Subject: Spindle head for our fine boring machine

We build fine boring machines for small flanged parts and need a belt-driven boring spindle head that holds and turns the work, with a power clamp built in. We expect to fit 40 a year.

Each part has a ground spigot, 36 g6 and at least 10 mm long, and a flat shoulder. It measures 4 to 34 mm behind the shoulder, 44 mm at most with its spigot, up to 70 mm across and 2 kg. The operator loads it from the side. A tool on our table then enters along the spindle axis from the spigot end and bores up to 30 mm, with 300 N of cutting force. All lengths must run without resetting.

We need 4,000 rpm, a nose true within 0.004 mm, and at least 5 kN of clamping. If the supply fails at speed, the part must stay held until the spindle stops. We release only at standstill. The clamp drive must come off without disturbing the spindle bearings.

The machine gives 5.5 bar air, 7 at most, filtered to 5 microns with oil mist, through two 1/4 NPT hoses. A clamped head may use 50 l/min. Coolant and fine chips reach the nose.

The bridge has four M12 holes on 252 x 117 mm; the spindle axis lies 100 mm above it. Heads stand side by side at 165 mm. Keep each within 1,100 mm long, 300 mm high and 100 kg. Our 1.5 kW motor drives four section A belts, spaced 17.5, 21 and 17.5 mm, which pull with 600 N. Our other fixtures need a 95 mm nose with six M10 on 76 mm.

Operators want somewhere on top to lay a part without marking it.

You have a general machine shop with grinding, welding and plastic printing, and the usual foundries, forges, moulders, sheet-metal firms, heat treaters and platers.

## Design

## What the clamp has to do

The cut makes 300 N x 15 mm = 4.5 N m on a 30 mm bore. The part must be pressed endwise on its shoulder, because its outside varies and its spigot is only a locator. The clamp face must cover 30 mm of part length and also draw back 10 mm for the spigot. With 1 mm spare at each end, that makes a stroke of 42 mm.

A spring clamp with power release would hold without air, but its force changes with part length. To lose no more than a third over 30 mm, it would have to be compressed 90 mm. A double-acting air cylinder pushes equally hard at every length, so I choose that and deal with air failure separately.

A 100 mm bore gives 7,854 mm² x 0.53 MPa = 4.2 kN, which is too little. I take 114.3 mm: 10,261 mm² x 0.53 MPa = 5.4 kN, or about 5.2 kN after 4% for seal drag. The 0.53 allows for the 0.2 bar lost in the lock valve. At 7 bar the push is 7.0 kN, which sizes the load path.

## Keeping 7 kN off the bearings

A stationary cylinder would need no rotary air joint, but its push would pass through a thrust bearing at full speed and then through the spindle bearings. I let the cylinder turn with the spindle. The force then closes on itself: piston, drawbar, pusher, part, ring, fixture, spindle, pulley, adapter and cylinder. None of it crosses the balls of the spindle bearings.

The drawbar pushes, so it must not buckle. It is 42CrMo4, 19.8 mm in diameter, with 516 mm between rod end and pusher. Taken as pinned, it buckles at π² x 210,000 x 7,545 / 516² = 59 kN. Its 13.6 mm thread relief sees 7,000 / 145 = 48 MPa.

Cylinder, adapter and pulley overhang the rear bearings. They are 6061 aluminium; steel would weigh 2.9 times as much there. The pulley is shrunk on with 0.05 mm of nominal interference and keyed, and a lock nut takes the clamp force.

## A window for side loading

A jawed chuck would grip the varying outside and block the side. Instead, the fixture has two cheeks joined by an end plate, with a ground ring that takes the spigot. The gap between cheeks is 80 mm at its narrowest. The pusher opens to 45 mm from the seat and closes to 3 mm.

The ring's seat runs from 37 to 45 mm in diameter. At a friction of 0.1 it holds 5,200 N x 0.1 x 20.5 mm = 10.7 N m, against the cut's 4.5. Ring and pusher are case-hardened 16MnCr5, because every part rubs on them. Set screws true the fixture on the nose by 0.25 mm each way, and four more true the ring.

## Bearings between fixed screws

The axis height and the M12 pattern are given, and neighbouring heads leave no room for keys at the sides. A body narrow enough for keys to pass beside it would have thin walls along its whole length. I keep a 141 to 145 mm body and send the keys down through four 14.5 mm holes, which thin it locally.

These holes settle the front bearing. A 71912 pair, 85 mm outside, leaves about 9 mm of iron beside the holes; a 95 mm bearing would leave less than 5. The rear pair is 7010. The pairs stand 299 mm apart. The belts load the rear pair with 600 x 388.5 / 299 = 780 N, and the cut loads the front pair with 300 x 483 / 299 = 485 N. The front pair is fixed. The rear outer rings can slide as the spindle warms, with 3 mm free before the cap.

All four bearings are sealed and greased for life. Labyrinths with 0.3 mm radial gaps are meant to keep coolant off them without rubbing.

## Air into a turning cylinder

The union's shaft runs at 3.6 m/s at 4,000 rpm. A lip seal would be pressed on by clamp air all the time the spindle turns. I use a bronze sleeve that floats round the shaft with a diametral gap of 0.02 to 0.026 mm. Shaft and sleeve are each made within 0.005 mm, so a chance pair could have 0.03; they are measured by air gauge and paired. At 5.5 bar, flow through the sleeve's two 15 mm lands comes to 4 to 9 l/min when centred and about 23 when the sleeve lies to one side.

Release air does meet a lip seal, but only at standstill.

## Holding when the air fails

A check valve in the stem's head shuts air into the cylinder. Release air lifts it through a 10 mm pilot piston. The 5.5 mm valve port needs 0.7 x 23.8 = 16.6 N at 7 bar, and 3 bar on the pilot gives 23.6 N. The poppet moves parallel to the spindle, so rotation doesn't open it.

## Making forty a year

The housing is GJL-300, cast from foam patterns: internal rooms and foot pockets come without a permanent pattern. Both bearing seats, the front shoulder and the cap face are ground in one holding, because they set the axis. The union housing is an A356 sand casting with draft to its parting. Most round pieces are turned from bar, with fits that belong together cut in one chucking. The spindle is 42CrMo4 with hardened, ground journals.

On top, a welded steel rest has two posts under one printed PETG tray, 88 x 44 mm with a 3 mm rim. A cover on each post would leave the steel between them bare, and a part less than 42 mm across could drop there. A 12 mm hole in the tray drains it and lets a key through to the rest's screw. Bearings, seals, O-rings, sintered bushes, lock nuts and screws are bought.

## Order of assembly

1. Front slinger, cap, front bearings and spacer go on the spindle, and the set enters the housing from the front.
2. Rear bearings, slinger, nut and cap follow, then collar, key and hot pulley. The nose's rim and face are then finish-ground in these bearings.
3. The actuator is built complete with union, drawbar and adapter. The drawbar passes through the spindle, and six M6 screws fix the adapter to the pulley.
4. The pusher, fixture, end plate and ring go on and are trued.
5. The whole rotor is balanced with trim screws at both ends.

For service, a long 10 mm key unscrews the pusher through the ring; once the six M6 screws are out, the actuator comes off whole.

## Check against the brief

- **Clamping, 5 kN:** to be tested. The air gives 5.4 kN over the whole stroke, but the 4% for seal drag is an estimate. More than 0.4 kN of drag would miss 5 kN, and then the bore must grow.
- **Part range:** met. The opening is 45 ±0.2 mm for 44, the closed gap is 3 for 4, and 80 mm passes for 70. The tool for a 30 mm bore enters through the ring's 36 mm and runs out into the pusher's 31 mm recess. Only 22 mm lies between neighbouring fixtures, so the window must be turned upward for loading.
- **Size:** met, at 983 mm long for 1,100, 148 wide for the 165 pitch and 260 high for 300.
- **Mass, 100 kg:** met. I allow 86 kg; the pieces add up to an estimated 78.
- **Bridge, belts, hoses and nose:** met, with holes for M12 screws on 252 x 117 mm and the axis at 100, grooves 17.5, 21 and 17.5 mm apart, two 1/4 NPT ports, and a 95 mm nose with six M10 on 76.
- **Removing the clamp drive:** met; bearings and fixture stay in place.
- **Place for parts:** to be tested. The tray's only opening is 12 mm wide and every part has a 36 mm spigot, so none can drop through to the steel. Between the posts, a 2 kg part bends the 4 mm floor with 20 N x 46 / 4 = 230 N mm, or about 3 MPa beside the hole.
- **4,000 rpm:** missed in the heaviest cut, else to be tested; the rotor is designed for it. The 1.5 kW motor can drive the heaviest cut, 4.5 N m, only up to 1,500 / 4.5 = 333 rad/s, or about 3,200 rpm, less what belts, bearings and seals take. At 4,000 the cut alone takes 4.5 x 419 = 1.9 kW, and 2.2 kW would leave only 0.3 for them: will you fit 3 kW, or cut slower?
- **Nose within 0.004 mm:** to be tested. Its rim is ground within 0.002 of the journals; a P4 bearing of this bore may add 0.004, which makes 0.006. So rim and face must be finish-ground with the spindle turning in its own bearings, to the 0.0025 I ask for there.
- **Air use, 50 l/min:** to be tested. With the sleeve to one side, an unpaired gap of 0.03 mm would pass 53 at 7 bar. Paired to 0.026 at most, the calculated worst case is 53 x (0.026 / 0.03)³ = 35 l/min cold. At 20 K warmer, bronze has grown 0.002 mm more than steel, which makes it 53 x (0.028 / 0.03)³ = 43 l/min. The test must be run warm.
- **Holding after air failure:** to be tested, since it depends on leakage past the seals.
- **Coolant at the nose:** to be tested.

Some weak spots stay open. The clamp force tries to lift the ring off its seat, so four M5 screws carry it: 7,000 / (4 x 14.2) = 123 MPa at 7 bar. Tightened to 5 N m, they pull with about 5 kN each and hold the ring down with 20 kN, well over these 7. The pusher closes with about 5 kN where hands load the part, so your machine must clamp only by two-hand control or behind a closed guard. Release air at speed would damage the shaft seal and free the part, so the machine must lock its valve at clamp, even in a power cut, until the spindle stands still. The valve must have detents, which hold it at clamp without current, and its release coil must be fed only through a standstill monitor. The monitor must read the spindle, not the motor, since belts can break. Detents hold the valve at release too, so the motor must run only while a pressure switch in the clamp hose shows pressure. The lock valve keeps air in the cylinder, so the clamp must be released before service. After an air failure it can't be, so the cylinder cover has an M6 bleed screw in its rim. At standstill, with the air supply shut off, lest it come back and clamp a hand, and with the part held, two turns of a key let the air out past its sealing washer, while 8 mm of thread still hold the screw. It goes back with fresh thread lock, and the leakage test must include it. Changing the union's sleeve or seal also costs its small rear bearing, which is pulled off by its outer ring, and a new sleeve must be paired with its shaft again.

## Open points

These changes belong to your machine and aren't in the model below.

- **Release waits for:** standstill lock, pressure switch and hand protection, fitted and tried on your machine, then the tests named above.
- **Can follow:** motor, once you have chosen 3 kW or a slower cut.

design.py (build123d, millimetres) builds the pieces and their assembly, and ends with product, the parts list, where each made piece names the folder of its shop programs. Its other words: bodies: what moves as one, the first standing still; joins: how the copies of a body hold; joints: a tree, each at 0 in the pose drawn; holds_by: the pair that keeps a setting, or hand, or load; flexible: thin and springy; stops: copies that meet at the end of a range; followers: pushed along until they touch; springs: their two ends; order: each copy with the way it comes from, and how far; show: about six seconds of the product at work; stands: false if it is held, hung or bolted down; mounted: what a wall, door or bench holds; part_of: the larger machine; in_place: wound, tied or threaded where it sits; yearly: how many are made in a year; spec: the ratings, loads, sizes and flows of such a product; drives: what moves each axis; tools: tool points with their payload; tolerances: datums, sizes and fits that matter, by piece. Part 1 of 4:

FILE: design.py
"""Belt-driven boring spindle head with a rotating air actuator and a window fixture."""

import math

from build123d import *

# Pieces on the spindle's axis are built along their own z, which points to the nose; their y is square to the fixture's flats.

# ---- Pose and ratings
CENTRE_HEIGHT = 100
SPINDLE_TURN = 23
UNION_TURN = 36
PUSHER_TURN = 12
PISTON_OUT = 10
WORK_SHORT, WORK_LONG, WORK_SPIGOT = 4, 34, 10  # the work's length behind its shoulder, and that of its spigot
STROKE_SPARE = 1  # at each end: room to put the longest work in sideways, and travel left when the shortest is clamped
STROKE = WORK_LONG + WORK_SPIGOT - WORK_SHORT + 2 * STROKE_SPARE
AIR_BAR, AIR_MOST_BAR = 5.5, 7  # shop air, filtered and with oil mist
TOP_RPM, BELT_TORQUE, BELT_PULL, CUTTING_FORCE = 4000, 10, 600, 300

# ---- Shop sizes
EDGE = 0.5  # broken edge
LEAD = 1  # lead-in
ROOT_R = 0.5  # inside corners of hardened pieces
SLIP = 0.04  # play of spigots and sliding fits, off the shaft
REGISTER = 0.01  # and of the spigots that centre the turning pieces on each other
TIGHT = 0.04  # interference of pressed pieces
JOURNAL_TIGHT = 0.01  # and of the journals in the union's bearings
SPINDLE_TIGHT = 0.003  # the spindle's bearings are picked by their marked bores to sit 0 to 0.004 tight, which keeps their preload
CHROME, HARD_COAT = 0.02, 0.03  # hard chrome; hard anodising, of which half stands proud
MAZE = 0.6  # labyrinth gap, on the diameter
MAZE_END = 1  # and along the axis, where a narrow pair of bearings takes up to 0.4 of it
LIP = 0.5  # a rotary seal's free lip stands so far past what it seals, on the diameter; a rod seal's twice as far
FINE = 1.5  # pitch of the turned threads
RELIEF_W, RELIEF_DEEP = 3, 1.2  # thread reliefs
UNDERCUT_DEEP, UNDERCUT_RAMP = 1, 2  # where a seal is pushed past a cross hole
SEAL_RAMP = 3  # length of the lead-ins for seals
DRILL_POINT = 118
DRAFT = 1.5  # of the sand casting, degrees
TAP_PAST, TAP_ROOM = 2, 3  # pitches by which a thread goes past its screw, and the drill past the thread
PITCH = {4: 0.7, 5: 0.8, 6: 1, 8: 1.25, 10: 1.5, 12: 1.75}
CLEAR = {4: 4.5, 5: 5.5, 6: 6.6, 8: 9, 10: 11, 12: 13.5}
COUNTERBORE = {4: 8, 5: 9.5, 6: 11, 8: 14}
HEAD = {4: 7, 5: 8.5, 6: 10, 8: 13, 10: 16}  # ISO 4762
HEX_HEAD = {6: (10, 4), 8: (13, 5.3)}  # ISO 4017: across flats, height
SOCKET = {4: 3, 5: 4, 6: 5, 8: 6, 10: 8}
R_1_8, NPT_1_4, NPT_3_8 = (9.728, 0.907), (13.716, 1.411), (16.7, 1.411)  # pipe threads: diameter (of the 3/8, halfway along its taper), pitch; drawn parallel
PIPE_DRILL = {NPT_3_8: 14.7}

# ---- Screws: thread, length
CAP_SCREW, COVER_SCREW, PULLEY_SCREW, CYLINDER_SCREW = (6, 16), (6, 30), (6, 25), (8, 25)
FIXTURE_SCREW, END_SCREW, RING_SCREW, DATA_SCREW = (10, 80), (8, 20), (5, 12), (8, 16)
FOLLOWER_SCREW, STEM_SCREW, RETAINER_SCREW, UNION_SCREW = (5, 16), (5, 12), (4, 20), (4, 16)
FIXTURE_SET, RING_SET = (10, 12), (6, 10)  # sunk in their holes
SET_TIP_D, SET_TIP_OUT, SET_TIP_IN = 4.8, 2.4, 2.2  # brass tips spare the spindle's nose
REAR_TRIM, FRONT_TRIM, TRIM_HOLES = (10, 10), (8, 12), 6  # set screws in two rings of holes balance the whole rotor

# ---- Spindle bearings: bore, outside, width, corner, ball, balls
FRONT_BEARING = (60, 85, 13, 1, 7.9, 23)  # 71912: the slim series leaves a full wall toward the key holes and foot pockets
REAR_BEARING = (50, 80, 16, 1, 8.7, 19)  # 7010
FRONT_BORE, FRONT_OD, FRONT_W = FRONT_BEARING[:3]
REAR_BORE, REAR_OD, REAR_W = REAR_BEARING[:3]
REAR_SEAT_D = REAR_OD + 0.005  # the rear pair stays free to slide when it is warm

# ---- Housing: x = 0 midway between the feet, z = 0 under them
BODY_REAR, BODY_FRONT = -176, 158
BODY_W, BODY_REAR_W, BODY_H = 141, 145, 174
BODY_STEP = (-99, -91)  # the wider rear end blends into the sides between these
BODY_TOP_R, BODY_BOTTOM_R, BODY_END_R, BODY_STEP_R = 23, 12, 11, 26
BODY_BOTTOM, BODY_TOP = CENTRE_HEIGHT - BODY_H / 2, CENTRE_HEIGHT + BODY_H / 2
HOUSING_REAR, HOUSING_FRONT = -183, 163  # machined faces of the two bosses
REAR_BOSS_D, FRONT_BOSS_D, REAR_BOSS_BLEND, FRONT_BOSS_BLEND, CAST_R = 125, 140, 3, 5, 2.5
FOOT_PITCH_X, FOOT_PITCH_Y = 252, 117  # four M12 hold-down screws; the pockets let in none longer than 45
FOOT_L, FOOT_W, FOOT_H, FOOT_BLEND = 50, 148, 28, 4
FOOT_BOLT, SPOT_DEEP = 12, 1
FOOT_SPOT_D = 21  # as wide as a cutter reaches through the screw's hole
POCKET_W, POCKET_TOP, POCKET_BACK, POCKET_R, POCKET_ARCH_R = 39, 79, 42, 7, 20
NOTCH_W, NOTCH_FLOOR, NOTCH_BACK, NOTCH_R, KEY_HOLE_D = 24, 161, 49, 2, 14.5
STRIP_W, STRIP_H, STRIP_BLEND = 20, 80, 3
CORE_D, CORE_REAR = 86, -115  # the rear seat runs out into the cored bore
CHAMBER_L, CHAMBER_W, CHAMBER_H, CHAMBER_R, RIB_T = 86, 93, 126, 10, 18  # two cored chambers leave even walls and a ring rib
FRONT_ABUT_D = 79  # shoulders on the front outer rings
PLUG_X, PLUG_BOSS_D, PLUG_BOSS_H, PLUG_BOSS_BLEND, PLUG_TURN = -31, 26, 2, 1, 15
PLUG_L, PLUG_PROUD, PLUG_SQUARE, PLUG_SQUARE_H, PLUG_THREAD_L = 12, 1.5, 11, 8, 18
DATA_X, DATA_L, DATA_W, DATA_T, DATA_PAD, DATA_R = -79, 62, 96, 1, 2, 2.5
DATA_SCREW_X, DATA_SCREW_Y = -70, -4
DATA_WASHER = (8.1, 12.7, 2)  # DIN 7980, which stands proud on its bare shank
BADGE_X, BADGE_Z, BADGE_L, BADGE_H, BADGE_T = 2, 103, 131, 17, 2
SHIELD_L, SHIELD_H, SHIELD_T, SHIELD_RIM, BADGE_R = 34, 39, 3, 2, 2
WING_RIM, WING_T = 1, 2.5
WING_FIELD = ((BADGE_L - SHIELD_L) / 2 - WING_RIM, BADGE_H - 2 * WING_RIM)
BADGE_PIN_PITCH, BADGE_PIN_D, BADGE_PIN_L, BADGE_HOLE_D = 123, 2.5, 8, 3
REST_X, REST_Y = 95, -5  # the rest stands off the centre line, toward the operator
REST_PAD_L, REST_PAD_W, REST_PAD = 44, 88, 3
REST_L, REST_W, REST_T = 49, 104, 11
POST_L, POST_W, POST_H, POST_PITCH = 38, 18, 52, 64
REST_PIN_D, REST_PIN_L, REST_PIN_WALL, REST_PIN_CHAMFER, REST_PIN_SLOT = 5, 20, 1, 1, 0.6  # ISO 8752
REST_PIN_DEEP, REST_PIN_HOLE_D = 12, 5.2  # under a post, it keeps the rest from turning on its screw
TRAY_PLAY, TRAY_WALL, TRAY_T, TRAY_RIM, TRAY_SKIRT = 1, 2.4, 4, 3, 15  # the play takes up what welding moves the posts
TRAY_HOLE_D = 12  # drains the tray, and lets the rest's screw and its key through

# ---- Bearing caps and slingers
CAP_SCREWS, CAP_GRIP = 6, 6.5
FRONT_CAP_D, FRONT_CAP_T, FRONT_CAP_SPIGOT, FRONT_CAP_CIRCLE = 138, 14, 7, 124
CAP_NIP = 0.02  # the front cap's spigot is ground at assembly, so much longer than the depth gauged over its pair: at 4 N m the screws seat the flange, with about 7 kN on the outer rings
PAIR_NARROW = 0.4  # the front pair is picked by its marked widths to be no more than this under size
FRONT_SLINGER = ((67, 13), (75, 19), (95, 25))  # labyrinth steps: diameter, end
GUTTER_D, GUTTER_W, DRAIN_D, DRAIN_ANGLE, RING_RELIEF = 82, 4, 3.5, 285, 2  # the gutter drains beside the lowest screw
GUTTER_Z = FRONT_SLINGER[0][1] - MAZE_END
REAR_CAP_D, REAR_CAP_T, REAR_CAP_SPIGOT, REAR_CAP_CIRCLE = 118, 19, 8, 100
REAR_CAP_BORE, REAR_CAP_WALL = 74, 3
REAR_SLINGER_L, REAR_ABUT_D, SLINGER_GROOVE = 12, 59, 2
SPACER_OD, SPACER_BORE, SPACER_LAND = 70, 54, 20
FRONT_PAIR_X = HOUSING_FRONT - FRONT_CAP_SPIGOT - FRONT_W  # where the two bearings of a pair meet
FRONT_SHOULDER_X = FRONT_PAIR_X - FRONT_W
REAR_PAIR_X = -156
SPACER_X = REAR_PAIR_X + REAR_W
SPACER_L = FRONT_SHOULDER_X - SPACER_X
BEARING_NUT_X = REAR_PAIR_X - REAR_W - REAR_SLINGER_L
BEARING_NUT = (50, 70, 64, 14)  # thread, outside, face, width
PULLEY_NUT = (40, 58, 52, 22)
NUT_SLOT, NUT_SLOT_DEEP, NUT_GRUB = 6, 2.5, 6

# ---- Pulley: z = 0 at its rear face
PULLEY_X, PULLEY_L, PULLEY_D = -300.5, 94.5, 112
FLANGE_D, PULLEY_FLANGE_L = 115, 19  # the adapter and the cylinder's neck have the same diameter
GROOVES = (27, 44.5, 65.5, 83)
GROOVE_W, GROOVE_DEEP, GROOVE_ANGLE = 13, 12.5, 34
PULLEY_BORE, PULLEY_TIGHT = 42, 0.05  # shrunk on at 120 C, and still tight at 60 C
COLLAR_D, COLLAR_T = 58, 6  # a steel collar gives the hub a broad shoulder
PULLEY_RECESS_D, PULLEY_RECESS_L = 72, 32.5
PULLEY_CIRCLE, PULLEY_SCREWS, PULLEY_START = 97, 6, 12
KEY_W, KEY_H, KEY_L, KEY_IN_SHAFT, KEY_IN_HUB, KEY_X = 12, 8, 50, 5, 3.3, -232  # DIN 6885 A

# ---- Spindle: z = 0 at its nose
NOSE_X, NOSE_D, NOSE_T, NOSE_CIRCLE, NOSE_HOLES = 201, 95, 20, 76, 6
SPINDLE_L, SPINDLE_BORE, SPINDLE_WAIST_D = 494, 22, 53
PILOT_D, PILOT_L = 40, 42  # the pusher draws back into it
VENT_D, VENT_Z = 4, -15.5  # drilled right across, it lets the room behind the pusher breathe
GUIDE_BUSH, ROD_BUSH = (20, 26, 25), (25, 32, 20)  # bore, outside, length
BUSH_EDGE = 0.6

# ---- Adapter: z = 0 at its rear flange's face
ADAPTER_L, ADAPTER_FLANGE_T, ADAPTER_NECK_D, ADAPTER_R = 63, 12.5, 68, 2
ADAPTER_BORE, ADAPTER_SPIGOT = 40, 4
CYLINDER_CIRCLE, CYLINDER_SCREWS, CYLINDER_START = 93, 4, 42
ADAPTER_X = PULLEY_X - ADAPTER_L

# ---- Cylinder: z = 0 at the joint of body and cover
CYLINDER_D, CYLINDER_BORE, CYLINDER_L, BARREL_L, BARREL_EDGE, NECK_R = 140, 114.3, 129.5, 88, 2, 3
CYLINDER_X = ADAPTER_X - CYLINDER_L
COVER_T, COVER_BOSS_D, COVER_BOSS_L, COVER_BOSS_R = 24.5, 99, 16, 1.5
COVER_CIRCLE, COVER_SCREWS, COVER_START, COVER_SPOT_D, COVER_SPOT_DEEP = 125, 8, 22.5, 12, 7
COVER_RECESS_D, COVER_RECESS_L, COVER_SPIGOT = 91, 10.5, 10
CYLINDER_MOUTH_D, COVER_SEAL_Z = 116.5, 5.5  # the lead-in opens wider than both O-rings stand
PISTON_L, PISTON_PLAY, PISTON_HUB_D, PISTON_HUB_L, PISTON_NOTCH_W = 28, 0.5, 74, 1.5, 12
PISTON_FACE_Z, PISTON_BOSS_D, PISTON_ROOM = 22, 60, 1  # a boss on its front enters a recess in the floor, which stays thick enough for the drive pins
PISTON_BORE, PISTON_POCKET_D, PISTON_POCKET_L = 18, 40, 20
PISTON_SEAL_Z, GUIDE_RING_Z, GUIDE_RING_W, GUIDE_RING_T = 7.5, 13, 6, 1.5
FLOOR_Z, STOP_Z = COVER_SPIGOT + STROKE + PISTON_FACE_Z + PISTON_ROOM, COVER_SPIGOT + STROKE + PISTON_L
PISTON_X = CYLINDER_X + COVER_SPIGOT + PISTON_OUT
PIN_BUSH, PIN_PLAY, PIN_HOLE_D = (8, 12, 10), 0.2, 11.7  # two drive pins stay in their bushes over the whole stroke
PIN_L, PIN_SEAT_L, PIN_HOLE_L, PIN_CIRCLE = 51, 16, 51.5, 90
DOWEL_ANGLE = 45  # a spring pin lets the cover on only where the ducts meet
DUCT_R, DUCT_ANGLE, DUCT_Z, DUCT_D, WALL_DUCT_D = 63.5, 90, -16, 5, 6  # release air runs out through the cover and along the wall
WALL_DUCT_L = FLOOR_Z - RING_RELIEF
COUNTER_HOLE_L = 65  # a blind hole opposite balances the duct
DUCT_PLUG_D, DUCT_PLUG_L, DUCT_PLUG_SUNK = 9, 4, 0.1
BLEED_SCREW, BLEED_WASHER = (6, 25), (6.7, 11, 1)  # it empties the clamp side by hand after an air failure
BLEED_SEAT_R, BLEED_Z, BLEED_GRIP, BLEED_D, BLEED_R = 62, -12, 14, 3, 50  # the air comes in between washer and thread, so that thread lock can't block it
DUCT_INSET = 0.75  # the cover's short drilling lies inward of the wall's duct, which leaves a firm floor under the plug
HONING_RELIEF_D, HONING_RELIEF_W = 130, 4
ROD_D, ROD_L, ROD_FLATS, ROD_FLATS_L = 25, 101, 21, 12
ROD_END_D = 23  # the rod seal's lip clears the flats
ROD_SEAL = (25, 35, 7)
GLAND_D, GLAND_L, SEAL_POCKET_L = 70, 16, 11
FOLLOWER_D, FOLLOWER_T, FOLLOWER_NOSE, FOLLOWER_CIRCLE, FOLLOWER_SCREWS, ROD_CLEAR_D = 64, 6, 3, 51, 4, 25.5
PISTON_WASHER = (17, 30, 3)  # ISO 7089
NUT_AF, NUT_H, THIN_NUT_H = 24, 14.8, 8  # ISO 4032 and ISO 4035, M16 x 1.5

# ---- O-rings: bore, cord
PISTON_ORING, COVER_ORING, ROD_ORING, STEM_ORING, DUCT_ORING = (105, 5.3), (110, 2.65), (15, 1.8), (32, 2), (6, 1.5)
CAP_ORING, SLEEVE_ORING, SEAT_ORING, PILOT_ORING = (81, 2), (24, 2), (15.5, 1.5), (7.5, 1.5)
GLAND_DEEP = {5.3: 4.55, 2.65: 2.1, 2: 1.6, 1.8: 1.4, 1.5: 1.15}
GLAND_WIDE = {5.3: 6.2, 2.65: 3.6, 2: 2.8, 1.8: 2.5, 1.5: 2}

# ---- Union: z = 0 at the housing's rear face, the ports point along y
UNION_X, UNION_L, UNION_BARREL_D = -615, 85, 45
UNION_FLANGE_D, UNION_FLANGE_T, UNION_FLANGE_SLOPE, UNION_FLANGE_EDGE, UNION_FLANGE_BLEND = 89, 7, 8, 5, 4
UNION_BOSS_D, UNION_BOSS_L, UNION_BOSS_SLOPE, UNION_BOSS_EDGE, UNION_BLEND = 61, 24, 5, 2.5, 3
UNION_END_D, UNION_END_T, UNION_END_SLOPE, UNION_END_BLEND = 58, 8, 3, 2
UNION_STOCK, UNION_RIDGE = 2, 1  # as cast: machining stock, and what draft adds to it at the parting
LUG_ANGLES, LUG_D, LUG_BLEND, LUG_SPOT_DEEP = (90, 210, 330), 15, 5, 8  # for the retainer's screws
SCALLOP_D, SCALLOP_EDGE = 10, 9  # the key's way to them
END_LUG_ANGLES, END_LUG_CIRCLE, END_LUG_D, END_LUG_L, END_LUG_EDGE, END_LUG_BLEND = (0, 120, 240), 45, 12, 19, 3, 2.5
PORT_Z, PORT_PITCH, PORT_BOSS_D, PORT_TOP, PORT_BOTTOM, PORT_END_R = 28.5, 60, 27, 29, -10, 12
PORT_ROOT_D, PORT_EDGE, PORT_BLEND = 29, 5, 5
PORT_THREAD_L, PORT_DRILL_L, PORT_AIM = 18, 29, 27  # deep enough for the taper tap to cut to gauge
RELEASE_SLANT, CLAMP_SLANT, SLANT_L, SLANT_Y, CLAMP_AIM_Z = 36, 48, 35, 2, 33  # drillings from the bore to the ports
CLAMP_MOUTH_Z, MOUTH_W = 22, 8  # an undercut where the sleeve's front O-ring passes the clamp drilling
GUSSET_Z, GUSSET_L, GUSSET_REACH, GUSSET_H, GUSSET_EDGE = 32.5, 42, 39, 22, 4
PORT_BUSH_AF, PORT_BUSH_HEX_H, PORT_BUSH_L, PORT_BUSH_PROUD = 17.5, 5, 14, 5
PORT_BUSH_THREAD_L, PORT_BUSH_BORE = 11, 10
NIPPLE_PAD, NIPPLE_PAD_W, NIPPLE_PAD_R, NIPPLE_Y, NIPPLE_Z = 40, 15, 3, -7, 69
NIPPLE_SHANK, NIPPLE_BALL, NIPPLE_H = (4, 5), 6.5, 8
UNION_BEARING = (20, 42, 12, 0.6)  # 6004: bore, outside, width, corner
STEADY_BEARING = (15, 28, 7, 0.3)  # 6902, open, on the stem's tip and in the sleeve's own bore: the gap lies between the two bearings, and its leak oils this one
WAVE_WASHER, WAVE_WASHER_H, WAVES = (23, 27.6, 0.3), 1.7, 3  # bore, outside, sheet; at this height it preloads both bearings with 40 N
UNION_RACE_D, STEADY_RACE_D, GREASE_ROOM_D, GREASE_ROOM_L = 27, 19.2, 36, 7
UNION_SEAL, UNION_SEAL_Z = (17, 25, 6), 57  # between the release air and the grease: it bears pressure only at standstill
UNION_BORE, UNION_LAND_D, UNION_PLAY = STEADY_BEARING[1], 18, 0.1
# The clamp air is held by a narrow gap, not by a lip: a honed sleeve floats round the stem, and leaks 4 to 9 l/min of oiled air to the exhausted port (23 if it lies to one side).
# The air enters between two like O-rings and two like lands, and both ends lie open to the release port, so that neither pressure pushes the sleeve along.
AIR_GAP, AIR_SLEEVE_Z, AIR_SLEEVE_FLOAT = 0.02, 9, 0.2
AIR_RELIEF_L, AIR_LAND_L, AIR_FEED_L, LANTERN_L = 1, 15.5, 7, 8.5  # inside, from the rear: relief, land, clamp groove, land, release lantern
LANTERN_BORE, AIR_WAIST_D, AIR_HOLE_D, AIR_SLOT_W, AIR_SLOT_L = 21, 25, 5, 5, 8
SLEEVE_ORING_Z, AIR_WAISTS = (3.5, 28), ((16.5, 15), (38.5, 13))  # outside: a waist (middle, width) under each port's drilling
SLEEVE_PIN_D, SLEEVE_PIN_L, SLEEVE_PIN_LEAD, SLEEVE_PIN_HOLE_D, SLEEVE_PIN_Z = 4, 12, 0.63, 3.97, 53.5  # pressed in from below, it stands loose in a slot and keeps the sleeve from turning
AIR_FEED_Z, AIR_SLEEVE_L = AIR_RELIEF_L + AIR_LAND_L + AIR_FEED_L / 2, AIR_RELIEF_L + 2 * AIR_LAND_L + AIR_FEED_L + LANTERN_L
RETAINER_D, RETAINER_T = 72, 5
GASKET_T, UNION_CAP_RIM, UNION_CAP_DOME, UNION_CAP_EDGE = 1, 6.5, 5, 4
UNION_CAP_LAND_D, UNION_CAP_LAND, GASKET_BORE = 33, 0.8, 35  # the cap seats on metal, with the greased gasket squeezed by a fifth
UNION_CAP_SPOT_D, UNION_CAP_GRIP, CAP_PLUG_L, CAP_PLUG_SUNK, CAP_PLUG_SOCKET = 11, 5.5, 8, 2, 5
UNION_FRONT_X = UNION_X + UNION_L

# ---- Union stem: z = 0 under its head
STEM_HEAD_D, STEM_HEAD_T, STEM_POCKET_L, STEM_CIRCLE, STEM_SCREWS, STEM_START, STEM_GRIP, STEM_SPOT_D = 62, 9, 9.5, 48, 3, 30, 3.5, 10
STEM_D, STEM_BODY_L, STEM_SHOULDER_D, STEM_L, STEM_SEAT_L, PASSAGE_OFFSET = 36, 30.5, 25, 121, 18, 3.6
STEM_NECK_D, STEM_PLUG = 16.4, (6, 6)  # necks keep the shaft seal's lip off the cross holes; a sealed set screw shuts the clamp passage at the tip
STEM_GROOVE_D, STEM_GROOVE_Z, STEM_GROOVE_W, STEM_OUTLET_Z = 30, -19, 10, -21.5
STEM_ORING_Z = (-27, -7.5)  # each in plain bore, 2.5 or more clear of the cover's undercut
STEM_X = CYLINDER_X + COVER_SPIGOT - STEM_POCKET_L
CLIP_T, CLIP_GROOVE_D, CLIP_GROOVE_W, CLIP_LUG, CLIP_B, CLIP_HOLE, CLIP_GAP = 1.2, 19, 1.3, 4, 2.6, 2, 3.6  # DIN 471 20 x 1.2

# ---- Lock valve in the stem's head: a check valve shuts the clamp air in until release air pushes it open; z as on the stem
VALVE_OFFSET, VALVE_BORE, VALVE_FLOOR_Z, VALVE_EDGE = 5.5, 18, -9.5, 0.7  # so far off the axis that the clamp passage clears the pilot's bore
VALVE_SEAT_Z, VALVE_SEAT_L, VALVE_SEAT_T, VALVE_FLANGE_D, VALVE_FLANGE_T = -4.5, 8.5, 1.5, 20.6, 3.5
VALVE_PORT_D, VALVE_ROOM_D, VALVE_LIFT, VALVE_CRACK_BAR = 5.5, 14, 1.5, 0.2
VALVE_THREAD, VALVE_CAP_T, VALVE_HOLE_D, VALVE_HOLE_CIRCLE, VALVE_HOLES = (22, 1), 5, 3, 11, 4
POPPET_D, POPPET_TIP, POPPET_HEAD_L, POPPET_STOP_D, POPPET_GUIDE_D, POPPET_L, VALVE_PLAY = 8, 1, 2.5, 5.4, 4, 10.5, 0.1
VALVE_SPRING_D, VALVE_WIRE, VALVE_COILS, VALVE_SPRING_FREE = 6.5, 0.4, 3, 6
PILOT_BORE, PILOT_FLOOR_Z, PILOT_PISTON_L, PILOT_SEAL_Z, PILOT_PIN_D, PILOT_LASH = 10, -17.5, 7, 3, 2.5, 0.5  # 3 bar on it open the valve against 7
POPPET_Z, VALVE_CAP_Z = VALVE_SEAT_Z + VALVE_SEAT_T, VALVE_SEAT_Z + VALVE_SEAT_L
VALVE_SHOULDER_Z, VALVE_THREAD_END = VALVE_CAP_Z - VALVE_FLANGE_T, VALVE_CAP_Z - TAP_PAST * VALVE_THREAD[1]
VALVE_SPRING_L = VALVE_CAP_Z - POPPET_Z - POPPET_HEAD_L
PILOT_STROKE = PILOT_LASH + VALVE_LIFT

# ---- Fixture: z = 0 at the body's rear face
FIXTURE_X, FIXTURE_D, FIXTURE_L, FIXTURE_STEP, FIXTURE_FLATS, FIXTURE_R = 185.5, 143, 155.5, 76.5, 70, 5
WINDOW_D, WINDOW_FLOOR, WINDOW_R, WINDOW_MOUTH = 102, 75.5, 3, 87
FIXTURE_FLOAT, FIXTURE_SET_Z, FIXTURE_SCREWS, FIXTURE_HOLE_D = 0.5, 8, 3, 11.5  # four set screws true it on the nose flange
FIXTURE_SET_SPOT_D, FIXTURE_SET_SPOT_DEEP = 12, 10
FIXTURE_WASHER = (10.5, 22, 3)
WIPER, WIPER_SUNK, WIPER_GROOVE_D = (38, 50, 7), 1, 43  # bore, outside, width
PUSHER_BUSH, PUSHER_BUSH_Z, PUSHER_LAND_D = (38, 48, 45), 19.5, 41  # a land stops bush and wiper
FIXTURE_RECESS_L, WIPER_Z = NOSE_X - FIXTURE_X, WINDOW_FLOOR - WIPER_SUNK - WIPER[2]
END_X = FIXTURE_X + FIXTURE_L
END_T, END_SPIGOT, END_CIRCLE, END_GRIP = 13, 13, 125, 6.5
END_ANGLES = (23, 162, 198, 342)  # one screw is out of step, so that the plate goes on one way only
RING_D, RING_T, RING_FLOAT, RING_NECK_D, RING_BORE, RING_MOUTH_D, RING_CONE_L, RING_FLAT_R = 75.5, 11, 1.5, 46, 36, 47.5, 7.5, 15
RING_CIRCLE, RING_ANGLES, RING_GRIP, RING_HOLE_D, RING_SPOT_D = 62, (30, 150, 210, 330), 4.5, 6, 10
RING_SET_ANGLES, RING_SET_Z, RING_SET_SPOT_D, RING_SET_SPOT_R = (45, 135, 225, 315), 7.5, 7.5, 45.5
RING_PROUD, RING_LEAD_L = 1, 2  # the hard seat stands clear of the end plate
RING_SEAT_Z = RING_T - END_T - END_SPIGOT - RING_PROUD
PUSHER_X, PUSHER_D, PUSHER_L, PUSHER_RECESS_D, PUSHER_RECESS_L = 172, 38, 120, 31, 4
TOMMY_D, TOMMY_Z, PUSHER_HOLE_D, PUSHER_HOLE_L = 12.5, 107.5, 13, 22
PUSHER_SOCKET, PUSHER_SOCKET_L, PUSHER_PILOT_D, PUSHER_PILOT_L = 10, 34, 10.2, 39  # from the face; a long hexagon key reaches it through the ring
DRAWBAR_D, DRAWBAR_THREAD, DRAWBAR_ENGAGED, DRAWBAR_REAR_THREAD_L = 20, 16, 26, 44
DRAWBAR_PLAY = 0.2  # in its bush: the far end must follow the pusher when the fixture is trued
ROD_END_X = PISTON_X + PISTON_L + ROD_L
DRAWBAR_X = ROD_END_X - DRAWBAR_ENGAGED
DRAWBAR_L = PUSHER_X + DRAWBAR_ENGAGED - DRAWBAR_X

UP = (Align.CENTER, Align.CENTER, Align.MIN)
DOWN = (Align.CENTER, Align.CENTER, Align.MAX)
CUT = Mode.SUBTRACT
OVER = Rot(180, 0, 0)


# ======== Features that many pieces share


def half_section(*corners):
    """Half the section of a turned piece. A corner is (diameter, z); a third value chamfers it or, if negative, rounds it."""
    with BuildSketch(Plane.XZ) as section:
        Polygon(*[(d / 2, z) for d, z, *_ in corners], align=None)
        for d, z, size in (corner for corner in corners if len(corner) == 3):
            corner = section.vertices().sort_by_distance((d / 2, z, 0))[0]
            chamfer(corner, size) if size > 0 else fillet(corner, -size)
    return section.sketch


def drilled(d, depth):
    """A blind hole down from z = 0, with the drill's point."""
    point = d / 2 / math.tan(math.radians(DRILL_POINT / 2))
    with BuildPart() as hole:
        revolve(half_section((0, 0), (d, 0), (d, -depth), (0, -depth - point)), Axis.Z)
    return hole.part


def tap_drill(d, pitch):
    return PIPE_DRILL.get((d, pitch), round(d - pitch, 1))


def tapped(d, engaged, pitch=None):
    """A blind tapped hole down from z = 0."""
    pitch = pitch or PITCH[d]
    with BuildPart() as hole:
        Cylinder(d / 2, engaged + TAP_PAST * pitch, align=DOWN)
        add(drilled(tap_drill(d, pitch), engaged + (TAP_PAST + TAP_ROOM) * pitch))
    return hole.part


def counterbored(d, grip, depth, spot=None, hole=None, corner=0):
    """The hole for a cap screw whose head bears on z = 0."""
    with BuildPart() as seat:
        Cylinder((spot or COUNTERBORE[d]) / 2, depth, align=UP)
        if corner:
            fillet(seat.edges().sort_by(Axis.Z)[0], corner)
        Cylinder((hole or CLEAR[d]) / 2, grip, align=DOWN)
    return seat.part


def groove(d, z, width, root, *corner):
    """Corners of a groove in the diameter d, in rising z."""
    return (d, z - width / 2), (root, z - width / 2, *corner), (root, z + width / 2, *corner), (d, z + width / 2)


def oring_groove(d, z, ring, *corner):
    return groove(d, z, GLAND_WIDE[ring[1]], d - 2 * GLAND_DEEP[ring[1]], *corner)


def undercut(d, z, width, root=None, ramp=UNDERCUT_RAMP):
    """Corners of a ramped undercut in the diameter d, in rising z: it keeps a seal off a cross hole's edge."""
    root, reach = root or d + 2 * UNDERCUT_DEEP, width / 2 + ramp
    return (d, z - reach), (root, z - width / 2), (root, z + width / 2), (d, z + reach)


def bush_seat(d, depth):
    """A flat-bottomed seat down from z = 0, with a lead-in."""
    with BuildPart() as seat:
        revolve(half_section((0, 0), (d + 2 * EDGE, 0), (d, -EDGE), (d, -depth), (0, -depth)), Axis.Z)
    return seat.part


def spaced(count, start=0):
    return [start + 360 * k / count for k in range(count)]


def on_circle(d, angles, z, way=Location()):
    """Places on a bolt circle."""
    return [Rot(0, 0, angle) * Pos(d / 2, 0, z) * way for angle in angles]


def radial(r, angles, z):
    """Places whose z points away from the axis."""
    return on_circle(2 * r, angles, z, Rot(0, 90, 0))


def on_axis(x, turn=SPINDLE_TURN):
    """The place of a piece on the spindle's axis."""
    return Pos(x, 0, CENTRE_HEIGHT) * Rot(-turn, 0, 0) * Plane.YZ.location


# ======== Housing and what stands still

CAP_ANGLES = spaced(CAP_SCREWS, 90)
FOOT_PLACES = [(sx * FOOT_PITCH_X / 2, sy * FOOT_PITCH_Y / 2) for sx in (-1, 1) for sy in (-1, 1)]
BADGE_PLACES = [Pos(BADGE_X, side * BODY_W / 2, BADGE_Z) * Rot(-90 * side, 0, 0) for side in (-1, 1)]
BADGE_PINS = [Pos(side * BADGE_PIN_PITCH / 2, 0, 0) for side in (-1, 1)]
PLUG_PLACE = Pos(PLUG_X, 0, BODY_TOP + PLUG_BOSS_H)
DATA_SCREW_PLACE = Pos(DATA_SCREW_X, DATA_SCREW_Y, BODY_TOP + DATA_PAD)
REST_PLACE = Pos(REST_X, REST_Y, BODY_TOP + REST_PAD)
POST_PLACES = [Pos(0, side * POST_PITCH / 2, REST_T) for side in (-1, 1)]
REST_PIN_PLACE = Pos(0, POST_PITCH / 2, 0)
DRAIN_PLACE, DRAIN_L = radial(FRONT_CAP_D / 2, [DRAIN_ANGLE], GUTTER_Z + GUTTER_W / 2)[0], (FRONT_CAP_D - GUTTER_D) / 2 + LEAD
REST_GRIP = REST_T - CAP_SCREW[0] - EDGE


def housing_body():
    with BuildPart() as body:
        with BuildSketch(Plane.XY.offset(BODY_BOTTOM)) as plan:
            side = [(x, width / 2) for x, width in zip((BODY_REAR, *BODY_STEP, BODY_FRONT), (BODY_REAR_W, BODY_REAR_W, BODY_W, BODY_W))]
            Polygon(*[(x, -y) for x, y in side], *side[::-1], align=None)
            fillet(plan.vertices().filter_by_position(Axis.X, *BODY_STEP), BODY_STEP_R)
        extrude(amount=BODY_H)
        fillet(body.faces().sort_by(Axis.Z)[-1].edges().filter_by(Axis.Y, reverse=True), BODY_TOP_R)
        fillet(body.faces().sort_by(Axis.Z)[0].edges().filter_by(Axis.Y, reverse=True), BODY_BOTTOM_R)
        ends = body.faces().sort_by(Axis.X)
        fillet(ends[0].edges() + ends[-1].edges(), BODY_END_R)
    return body.part


def foot_pocket():
    """The room for a hold-down screw; its arch leaves a wall round the bearing seat."""
    with BuildPart() as pocket:
        with BuildSketch(Plane.YZ) as section:
            with Locations((POCKET_BACK, 0)):
                Rectangle(FOOT_L, POCKET_TOP, align=Align.MIN)
            fillet(section.vertices().group_by(Axis.X)[0].sort_by(Axis.Y)[-1], POCKET_ARCH_R)
        extrude(amount=POCKET_W / 2, both=True)
        fillet(pocket.edges().filter_by(Plane.YZ).filter_by(lambda e: e.center().Z > FOOT_H and e.center().Y < POCKET_BACK + FOOT_L - LEAD), POCKET_R)
    return pocket.part


def key_notch():
    with BuildPart() as notch:
        with BuildSketch(Plane.XY.offset(NOTCH_FLOOR)):
            with Locations((0, NOTCH_BACK + NOTCH_W)):
                SlotOverall(2 * NOTCH_W, NOTCH_W, rotation=90)
        extrude(amount=BODY_H)
        fillet(notch.edges().group_by(Axis.Z)[0], NOTCH_R)
    return notch.part


def housing_core(stock):
    """The bearing seats and the cored rooms between them"""
    rear, abut, front = (d - 2 * stock for d in (REAR_SEAT_D, FRONT_ABUT_D, FRONT_OD))
    with BuildPart() as core:
        with BuildSketch(Plane.XY.offset(-RIB_T / 2 - CHAMBER_L), Plane.XY.offset(RIB_T / 2)):
            SlotOverall(CHAMBER_H, CHAMBER_W, rotation=90)
        extrude(amount=CHAMBER_L)
        fillet(core.edges().filter_by(Plane.XY), CHAMBER_R)
        revolve(half_section(
            (0, HOUSING_REAR - stock), (rear, HOUSING_REAR - stock), (rear, CORE_REAR), (CORE_D, CORE_REAR, -CAST_R), (CORE_D, CHAMBER_L / 2), (abut, CHAMBER_L / 2),
            (abut, FRONT_SHOULDER_X + stock), (front, FRONT_SHOULDER_X + stock), (front, HOUSING_FRONT + stock), (0, HOUSING_FRONT + stock)), Axis.Z)
    return on_axis(0, 0) * core.part


def housing_casting(stock=0):
    """The housing as cast, with so much stock on what is machined. Two slings go under the body, between the feet."""
    with BuildPart() as casting:
        add(housing_body())
        for x, d, blend in ((BODY_FRONT, FRONT_BOSS_D, FRONT_BOSS_BLEND), (BODY_REAR, REAR_BOSS_D, REAR_BOSS_BLEND)):
            with Locations(on_axis(x, 90)):
                Cylinder(d / 2, 2 * BODY_END_R)
            fillet(casting.edges(Select.NEW), blend)

        # four pockets, with a notch above each
        for hollow in (foot_pocket(), key_notch()):
            with Locations(*[Pos(x, 0, 0) * Rot(0, 0, 0 if y > 0 else 180) for x, y in FOOT_PLACES]):
                add(hollow, mode=CUT)
            fillet(casting.edges(Select.NEW), CAST_R)

        # two cross feet, and side strips that are machined with their ends
        for z, size, blend in ((0, (FOOT_L, 2 * FOOT_H), FOOT_BLEND), ((POCKET_TOP + NOTCH_FLOOR) / 2, (STRIP_W, STRIP_H), STRIP_BLEND)):
            with BuildSketch(Plane.XZ):
                with Locations((0, z)):
                    with GridLocations(FOOT_PITCH_X, 0, 2, 1):
                        RectangleRounded(*size, CAST_R)
            extrude(amount=FOOT_W, both=True)
            fillet(casting.edges(Select.NEW), blend)

        # pads under the data plate and the rest, and a boss for the plug
        for x, size, height in ((DATA_X, (DATA_L, DATA_W), DATA_PAD), (REST_X, (REST_PAD_L, REST_PAD_W), REST_PAD)):
            with BuildSketch(Plane.XY.offset(CENTRE_HEIGHT)):
                with Locations((x, 0)):
                    RectangleRounded(*size, CAST_R)
            extrude(amount=BODY_H)
            fillet(casting.edges(Select.NEW), CAST_R)
            with Locations((x, 0, BODY_TOP + height + stock)):
                Box(BODY_W, BODY_W, BODY_H, align=UP, mode=CUT)
        with Locations((PLUG_X, 0, BODY_TOP)):
            Cylinder(PLUG_BOSS_D / 2, 2 * (PLUG_BOSS_H + stock))
        fillet(casting.edges(Select.NEW), PLUG_BOSS_BLEND)

        # bosses, feet and strips end at their machined faces
        with Locations(((HOUSING_FRONT + HOUSING_REAR) / 2, 0, -stock)):
            Box(HOUSING_FRONT - HOUSING_REAR + 2 * stock, FOOT_W + 2 * stock, 2 * BODY_H, align=UP, mode=Mode.INTERSECT)
        add(housing_core(stock), mode=CUT)
    return casting.part


def housing_holes():
    with BuildPart() as holes:
        # hold-down screws: the key reaches them from the notches
        with Locations(*[(x, y, FOOT_H) for x, y in FOOT_PLACES]):
            Cylinder(KEY_HOLE_D / 2, BODY_H, align=UP)
            Cylinder(CLEAR[FOOT_BOLT] / 2, FOOT_H, align=DOWN)
            Cylinder(FOOT_SPOT_D / 2, SPOT_DEEP, align=DOWN)

        # run-out for the grinding wheel, lead-ins of the seats, and the threads for the caps
        with Locations(on_axis(FRONT_SHOULDER_X, 0)):
            Cylinder(FRONT_OD / 2 + EDGE, RING_RELIEF, align=UP)
        for face, seat, circle in ((on_axis(HOUSING_FRONT, 0), FRONT_OD, FRONT_CAP_CIRCLE), (on_axis(HOUSING_REAR, 0) * OVER, REAR_SEAT_D, REAR_CAP_CIRCLE)):
            with Locations(face):
                Cone(seat / 2, seat / 2 + LEAD, LEAD, align=DOWN)
                with Locations(*on_circle(circle, CAP_ANGLES, 0)):
                    add(tapped(CAP_SCREW[0], CAP_SCREW[1] - CAP_GRIP))

        # inspection plug, 3/8 NPT, and the holes for plates and rest
        with Locations(PLUG_PLACE):
            Cylinder(NPT_3_8[0] / 2, PLUG_THREAD_L, align=DOWN)
            Cylinder(tap_drill(*NPT_3_8) / 2, BODY_H / 2, align=DOWN)
        with Locations(DATA_SCREW_PLACE):
            add(tapped(DATA_SCREW[0], DATA_SCREW[1] - DATA_T - DATA_WASHER[2]))
        with Locations(REST_PLACE):
            add(tapped(CAP_SCREW[0], CAP_SCREW[1] - REST_GRIP))
            with Locations(REST_PIN_PLACE):
                add(drilled(REST_PIN_D, REST_PIN_DEEP))
        with Locations(*BADGE_PLACES):
            with Locations(*BADGE_PINS):
                add(drilled(BADGE_PIN_D, BADGE_PIN_L))
    return holes.part


def make_housing():
    with BuildPart() as housing:
        add(housing_casting())
        add(housing_holes(), mode=CUT)
    return housing.part


def make_front_cap():
    """z = 0 on the outer ring that it clamps."""
    (hub, _), (step, step_end), (disc, _) = FRONT_SLINGER
    seat, face = FRONT_CAP_SPIGOT + CAP_NIP, FRONT_CAP_SPIGOT + FRONT_CAP_T
    with BuildPart() as cap:
        revolve(half_section(
            (FRONT_ABUT_D, 0), (FRONT_OD - SLIP, 0, EDGE), *oring_groove(FRONT_OD - SLIP, FRONT_CAP_SPIGOT / 2, CAP_ORING), (FRONT_OD - SLIP, seat),
            (FRONT_CAP_D, seat, EDGE), (FRONT_CAP_D, face, EDGE), (disc + MAZE, face), (disc + MAZE, step_end - MAZE_END), (step + MAZE, step_end - MAZE_END), (step + MAZE, GUTTER_Z + GUTTER_W),
            (GUTTER_D, GUTTER_Z + GUTTER_W), (GUTTER_D, GUTTER_Z), (hub + MAZE, GUTTER_Z), (hub + MAZE, LEAD), (FRONT_ABUT_D, LEAD)), Axis.Z)
        with Locations(*on_circle(FRONT_CAP_CIRCLE, CAP_ANGLES, FRONT_CAP_SPIGOT + CAP_GRIP)):
            add(counterbored(CAP_SCREW[0], CAP_GRIP, FRONT_CAP_T), mode=CUT)
        with Locations(DRAIN_PLACE):
            add(drilled(DRAIN_D, DRAIN_L), mode=CUT)
    return cap.part

def make_rear_cap():
    """z = 0 on the housing."""
    lip, floor = COLLAR_D + MAZE, REAR_CAP_WALL - REAR_CAP_T
    with BuildPart() as cap:
        revolve(half_section(
            (lip, -REAR_CAP_T), (REAR_CAP_D, -REAR_CAP_T, LEAD), (REAR_CAP_D, 0, EDGE), (REAR_OD - SLIP, 0), (REAR_OD - SLIP, REAR_CAP_SPIGOT, EDGE),
            (REAR_CAP_BORE, REAR_CAP_SPIGOT, EDGE), (REAR_CAP_BORE, floor), (lip, floor)), Axis.Z)
        with Locations(*on_circle(REAR_CAP_CIRCLE, CAP_ANGLES, -CAP_GRIP, OVER)):
            add(counterbored(CAP_SCREW[0], CAP_GRIP, REAR_CAP_T), mode=CUT)
    return cap.part


def make_data_plate():
    with BuildPart() as plate:
        with BuildSketch():
            RectangleRounded(DATA_L, DATA_W, DATA_R)
            with Locations((DATA_SCREW_X - DATA_X, DATA_SCREW_Y)):
                Circle(CLEAR[DATA_SCREW[0]] / 2, mode=CUT)
        extrude(amount=DATA_T)
    return plate.part


def make_badge():
    with BuildPart() as badge:
        with BuildSketch() as outline:
            Rectangle(BADGE_L, BADGE_H)
            Rectangle(SHIELD_L, SHIELD_H)
            fillet(outline.vertices(), BADGE_R)
            with Locations(*BADGE_PINS):
                Circle(BADGE_HOLE_D / 2, mode=CUT)
        extrude(amount=WING_T)
        with BuildSketch(Plane.XY.offset(BADGE_T)):  # the fields are sunk, which leaves a rim round each wing
            RectangleRounded(SHIELD_L - 2 * SHIELD_RIM, SHIELD_H - 2 * SHIELD_RIM, BADGE_R)
            with GridLocations(SHIELD_L + WING_FIELD[0], 0, 2, 1):
                RectangleRounded(*WING_FIELD, BADGE_R)
        extrude(amount=WING_T, mode=CUT)
        with BuildSketch():  # the raised frame of the shield
            RectangleRounded(SHIELD_L, SHIELD_H, BADGE_R)
            RectangleRounded(SHIELD_L - 2 * SHIELD_RIM, SHIELD_H - 2 * SHIELD_RIM, BADGE_R, mode=CUT)
        extrude(amount=SHIELD_T)
    return badge.part


def make_rest_plate():
    with BuildPart() as plate:
        Box(REST_L, REST_W, REST_T, align=UP)
        with Locations((0, 0, REST_GRIP)):
            add(counterbored(CAP_SCREW[0], REST_GRIP, REST_T), mode=CUT)
        with Locations(REST_PIN_PLACE):
            Hole(REST_PIN_HOLE_D / 2)
    return plate.part


def make_rest_post():
    with BuildPart() as post:
        Box(POST_L, POST_W, POST_H, align=UP)
    return post.part


def make_rest_tray():
    """A plastic tray over both posts that keeps the work from their steel; z = 0 on top of the posts."""
    length, width, top = POST_L + TRAY_PLAY, POST_PITCH + POST_W + TRAY_PLAY, TRAY_T + TRAY_RIM
    with BuildPart() as tray:
        with Locations((0, 0, top)):
            Box(length + 2 * TRAY_WALL, width + 2 * TRAY_WALL, top + TRAY_SKIRT, align=DOWN)
        fillet(tray.edges().filter_by(lambda e: e.center().Z > LEAD - TRAY_SKIRT), TRAY_WALL - EDGE)
        Box(length, width, TRAY_SKIRT, align=DOWN, mode=CUT)
        with Locations((0, 0, TRAY_T)):
            Box(length, width, TRAY_RIM, align=UP, mode=CUT)
        Hole(TRAY_HOLE_D / 2)
    return tray.part


# ======== Spindle

FRONT_SEAT_END = FRONT_SHOULDER_X - SPACER_LAND - NOSE_X  # steps along the spindle, from its nose
REAR_SEAT_START = SPACER_X + RING_RELIEF - NOSE_X
REAR_SEAT_END = BEARING_NUT_X + RING_RELIEF + RELIEF_W - NOSE_X
PULLEY_SEAT_START = PULLEY_X + PULLEY_L + COLLAR_T - NOSE_X
PULLEY_SEAT_END = PULLEY_X + PULLEY_RECESS_L + LEAD + RELIEF_W - NOSE_X
FRONT_JOURNAL_D, REAR_JOURNAL_D = FRONT_BORE + SPINDLE_TIGHT, REAR_BORE + SPINDLE_TIGHT
SPACER_SEAT_D, PULLEY_SEAT_D = SPACER_BORE - REGISTER, PULLEY_BORE + PULLEY_TIGHT
VENT_PLACES = radial(NOSE_D / 2, spaced(2, 90), VENT_Z)
KEY_PLACE = Pos(0, PULLEY_BORE / 2 - KEY_IN_SHAFT, KEY_X - NOSE_X) * Plane.ZX.location


def make_spindle():
    land, seat, tail = SPACER_SEAT_D, PULLEY_SEAT_D, PULLEY_NUT[0]
    _, bush, bush_l = GUIDE_BUSH

    def relief(d, z):
        return (d - 2 * RELIEF_DEEP, z, -ROOT_R), (d - 2 * RELIEF_DEEP, z - RELIEF_W, -ROOT_R), (d, z - RELIEF_W)

    with BuildPart() as keyway:
        with BuildSketch():
            SlotOverall(KEY_L, KEY_W)
        extrude(amount=KEY_H)
        fillet(keyway.edges().group_by(Axis.Z)[0], ROOT_R)
    with BuildPart() as spindle:
        revolve(half_section(
            (PILOT_D, 0, LEAD), (NOSE_D, 0, LEAD), (NOSE_D, -NOSE_T, EDGE), (FRONT_JOURNAL_D, -NOSE_T, -LEAD), (FRONT_JOURNAL_D, FRONT_SEAT_END, LEAD),
            (SPINDLE_WAIST_D, FRONT_SEAT_END, -LEAD), (SPINDLE_WAIST_D, REAR_SEAT_START + SPACER_LAND + RELIEF_W), (land, REAR_SEAT_START + SPACER_LAND),
            (land, REAR_SEAT_START, EDGE), (REAR_JOURNAL_D, REAR_SEAT_START, -LEAD), (REAR_JOURNAL_D, REAR_SEAT_END),
            *relief(REAR_BORE, REAR_SEAT_END), (REAR_BORE, PULLEY_SEAT_START, LEAD),  # M50 x 1.5
            (seat, PULLEY_SEAT_START, -LEAD), (seat, PULLEY_SEAT_END, EDGE),
            *relief(tail, PULLEY_SEAT_END), (tail, -SPINDLE_L, LEAD),  # M40 x 1.5
            (bush, -SPINDLE_L, EDGE), (bush, bush_l - SPINDLE_L, -ROOT_R), (SPINDLE_BORE, bush_l - SPINDLE_L),  # a bush steadies the drawbar in the tail
            (SPINDLE_BORE, -PILOT_L), (PILOT_D, -PILOT_L, -LEAD)), Axis.Z)
        with PolarLocations(NOSE_CIRCLE / 2, NOSE_HOLES):
            Cylinder(FIXTURE_SCREW[0] / 2, NOSE_T, align=DOWN, mode=CUT)
        with Locations(*VENT_PLACES):
            Hole(VENT_D / 2, NOSE_D / 2)
        with Locations(KEY_PLACE):
            add(keyway.part, mode=CUT)
    return spindle.part


def make_front_slinger():
    """z = 0 on the front inner ring."""
    (hub, hub_end), (step, step_end), (disc, end) = FRONT_SLINGER
    with BuildPart() as slinger:
        revolve(half_section(
            (FRONT_BORE + SLIP, 0, EDGE), (hub, 0, EDGE), (hub, hub_end), (step, hub_end), (step, step_end), (disc, step_end),
            (disc, end, EDGE), (FRONT_BORE + SLIP, end, LEAD + EDGE)), Axis.Z)
    return slinger.part


def make_rear_slinger():
    """z = 0 under the lock nut."""
    rim, rim_l = REAR_CAP_BORE - MAZE, REAR_SLINGER_L - RING_RELIEF
    with BuildPart() as slinger:
        revolve(half_section(
            (REAR_BORE + SLIP, 0, EDGE), (rim, 0), (rim, rim_l), (REAR_ABUT_D, rim_l), (REAR_ABUT_D, REAR_SLINGER_L), (REAR_BORE + SLIP, REAR_SLINGER_L, EDGE)), Axis.Z)
        with BuildSketch(Plane.XZ):  # two grease grooves
            with Locations((rim / 2, rim_l / 2)):
                with GridLocations(0, 2 * SLINGER_GROOVE, 1, 2):
                    Rectangle(2 * SLINGER_GROOVE, SLINGER_GROOVE)
        revolve(axis=Axis.Z, mode=CUT)
    return slinger.part


def make_spacer_sleeve():
    """Clamped between the inner rings; z = 0 on the rear pair."""
    mouth = SPACER_L - SPACER_LAND - RING_RELIEF
    with BuildPart() as sleeve:
        revolve(half_section(
            (SPACER_BORE, 0), (REAR_ABUT_D + LEAD, 0), (REAR_ABUT_D + LEAD, RING_RELIEF), (SPACER_OD, SPACER_LAND / 2), (SPACER_OD, SPACER_L, LEAD + EDGE),
            (FRONT_BORE + REGISTER, SPACER_L, EDGE), (FRONT_BORE + REGISTER, mouth), (SPACER_BORE, mouth, LEAD)), Axis.Z)
    return sleeve.part


def make_pulley_collar():
    """z = 0 on the pulley; it runs in the rear cap's lip."""
    bore = PULLEY_SEAT_D + SLIP
    with BuildPart() as collar:
        revolve(half_section((bore, 0, EDGE), (COLLAR_D, 0, EDGE), (COLLAR_D, COLLAR_T, EDGE), (bore, COLLAR_T, LEAD)), Axis.Z)
    return collar.part


def make_pulley():
    root, floor_w = PULLEY_D - 2 * GROOVE_DEEP, GROOVE_W - 2 * GROOVE_DEEP * math.tan(math.radians(GROOVE_ANGLE / 2))
    with BuildPart() as pulley:
        revolve(half_section(
            (PULLEY_RECESS_D, 0, EDGE), (FLANGE_D, 0, EDGE), (FLANGE_D, PULLEY_FLANGE_L, EDGE), (PULLEY_D, PULLEY_FLANGE_L), (PULLEY_D, PULLEY_L, EDGE),
            (PULLEY_BORE, PULLEY_L, LEAD), (PULLEY_BORE, PULLEY_RECESS_L, EDGE), (PULLEY_RECESS_D, PULLEY_RECESS_L)), Axis.Z)
        for z in GROOVES:
            revolve(half_section((PULLEY_D, z - GROOVE_W / 2), (root, z - floor_w / 2), (root, z + floor_w / 2), (PULLEY_D, z + GROOVE_W / 2)), Axis.Z, mode=CUT)
        Box(KEY_W, PULLEY_BORE / 2 + KEY_IN_HUB, PULLEY_L, align=(Align.CENTER, Align.MIN, Align.MIN), mode=CUT)
        with Locations(*on_circle(PULLEY_CIRCLE, spaced(PULLEY_SCREWS, PULLEY_START), 0, OVER)):
            add(tapped(PULLEY_SCREW[0], PULLEY_SCREW[1] - ADAPTER_FLANGE_T), mode=CUT)
    return pulley.part


# ======== Actuator

DUCT_PLACE, COUNTER_HOLE_PLACE, DOWEL_PLACE = on_circle(2 * DUCT_R, [DUCT_ANGLE, DUCT_ANGLE + 180, DOWEL_ANGLE], 0)
COVER_DUCT_PLACE = DUCT_PLACE * Pos(-DUCT_INSET, 0, 0)
DUCT_PLUG_PLACE = radial(CYLINDER_D / 2 - DUCT_PLUG_SUNK - DUCT_PLUG_L, [DUCT_ANGLE], DUCT_Z)[0]
BLEED_PLACE = radial(BLEED_SEAT_R, [DUCT_ANGLE + 180], BLEED_Z)[0]
DOWEL_HOLE_L = REST_PIN_L - REST_PIN_DEEP + LEAD
PIN_PLACES, PIN_BUSH_PLACES = (on_circle(PIN_CIRCLE, spaced(2), z, way) for z, way in ((PISTON_FACE_Z, Location()), (FLOOR_Z, OVER)))
PIN_SEAT_D, PIN_SHANK_D = PIN_BUSH[0] + TIGHT, PIN_BUSH[0] - PIN_PLAY
REAR_TRIM_ANGLES = spaced(TRIM_HOLES, PULLEY_START + 180 / PULLEY_SCREWS)
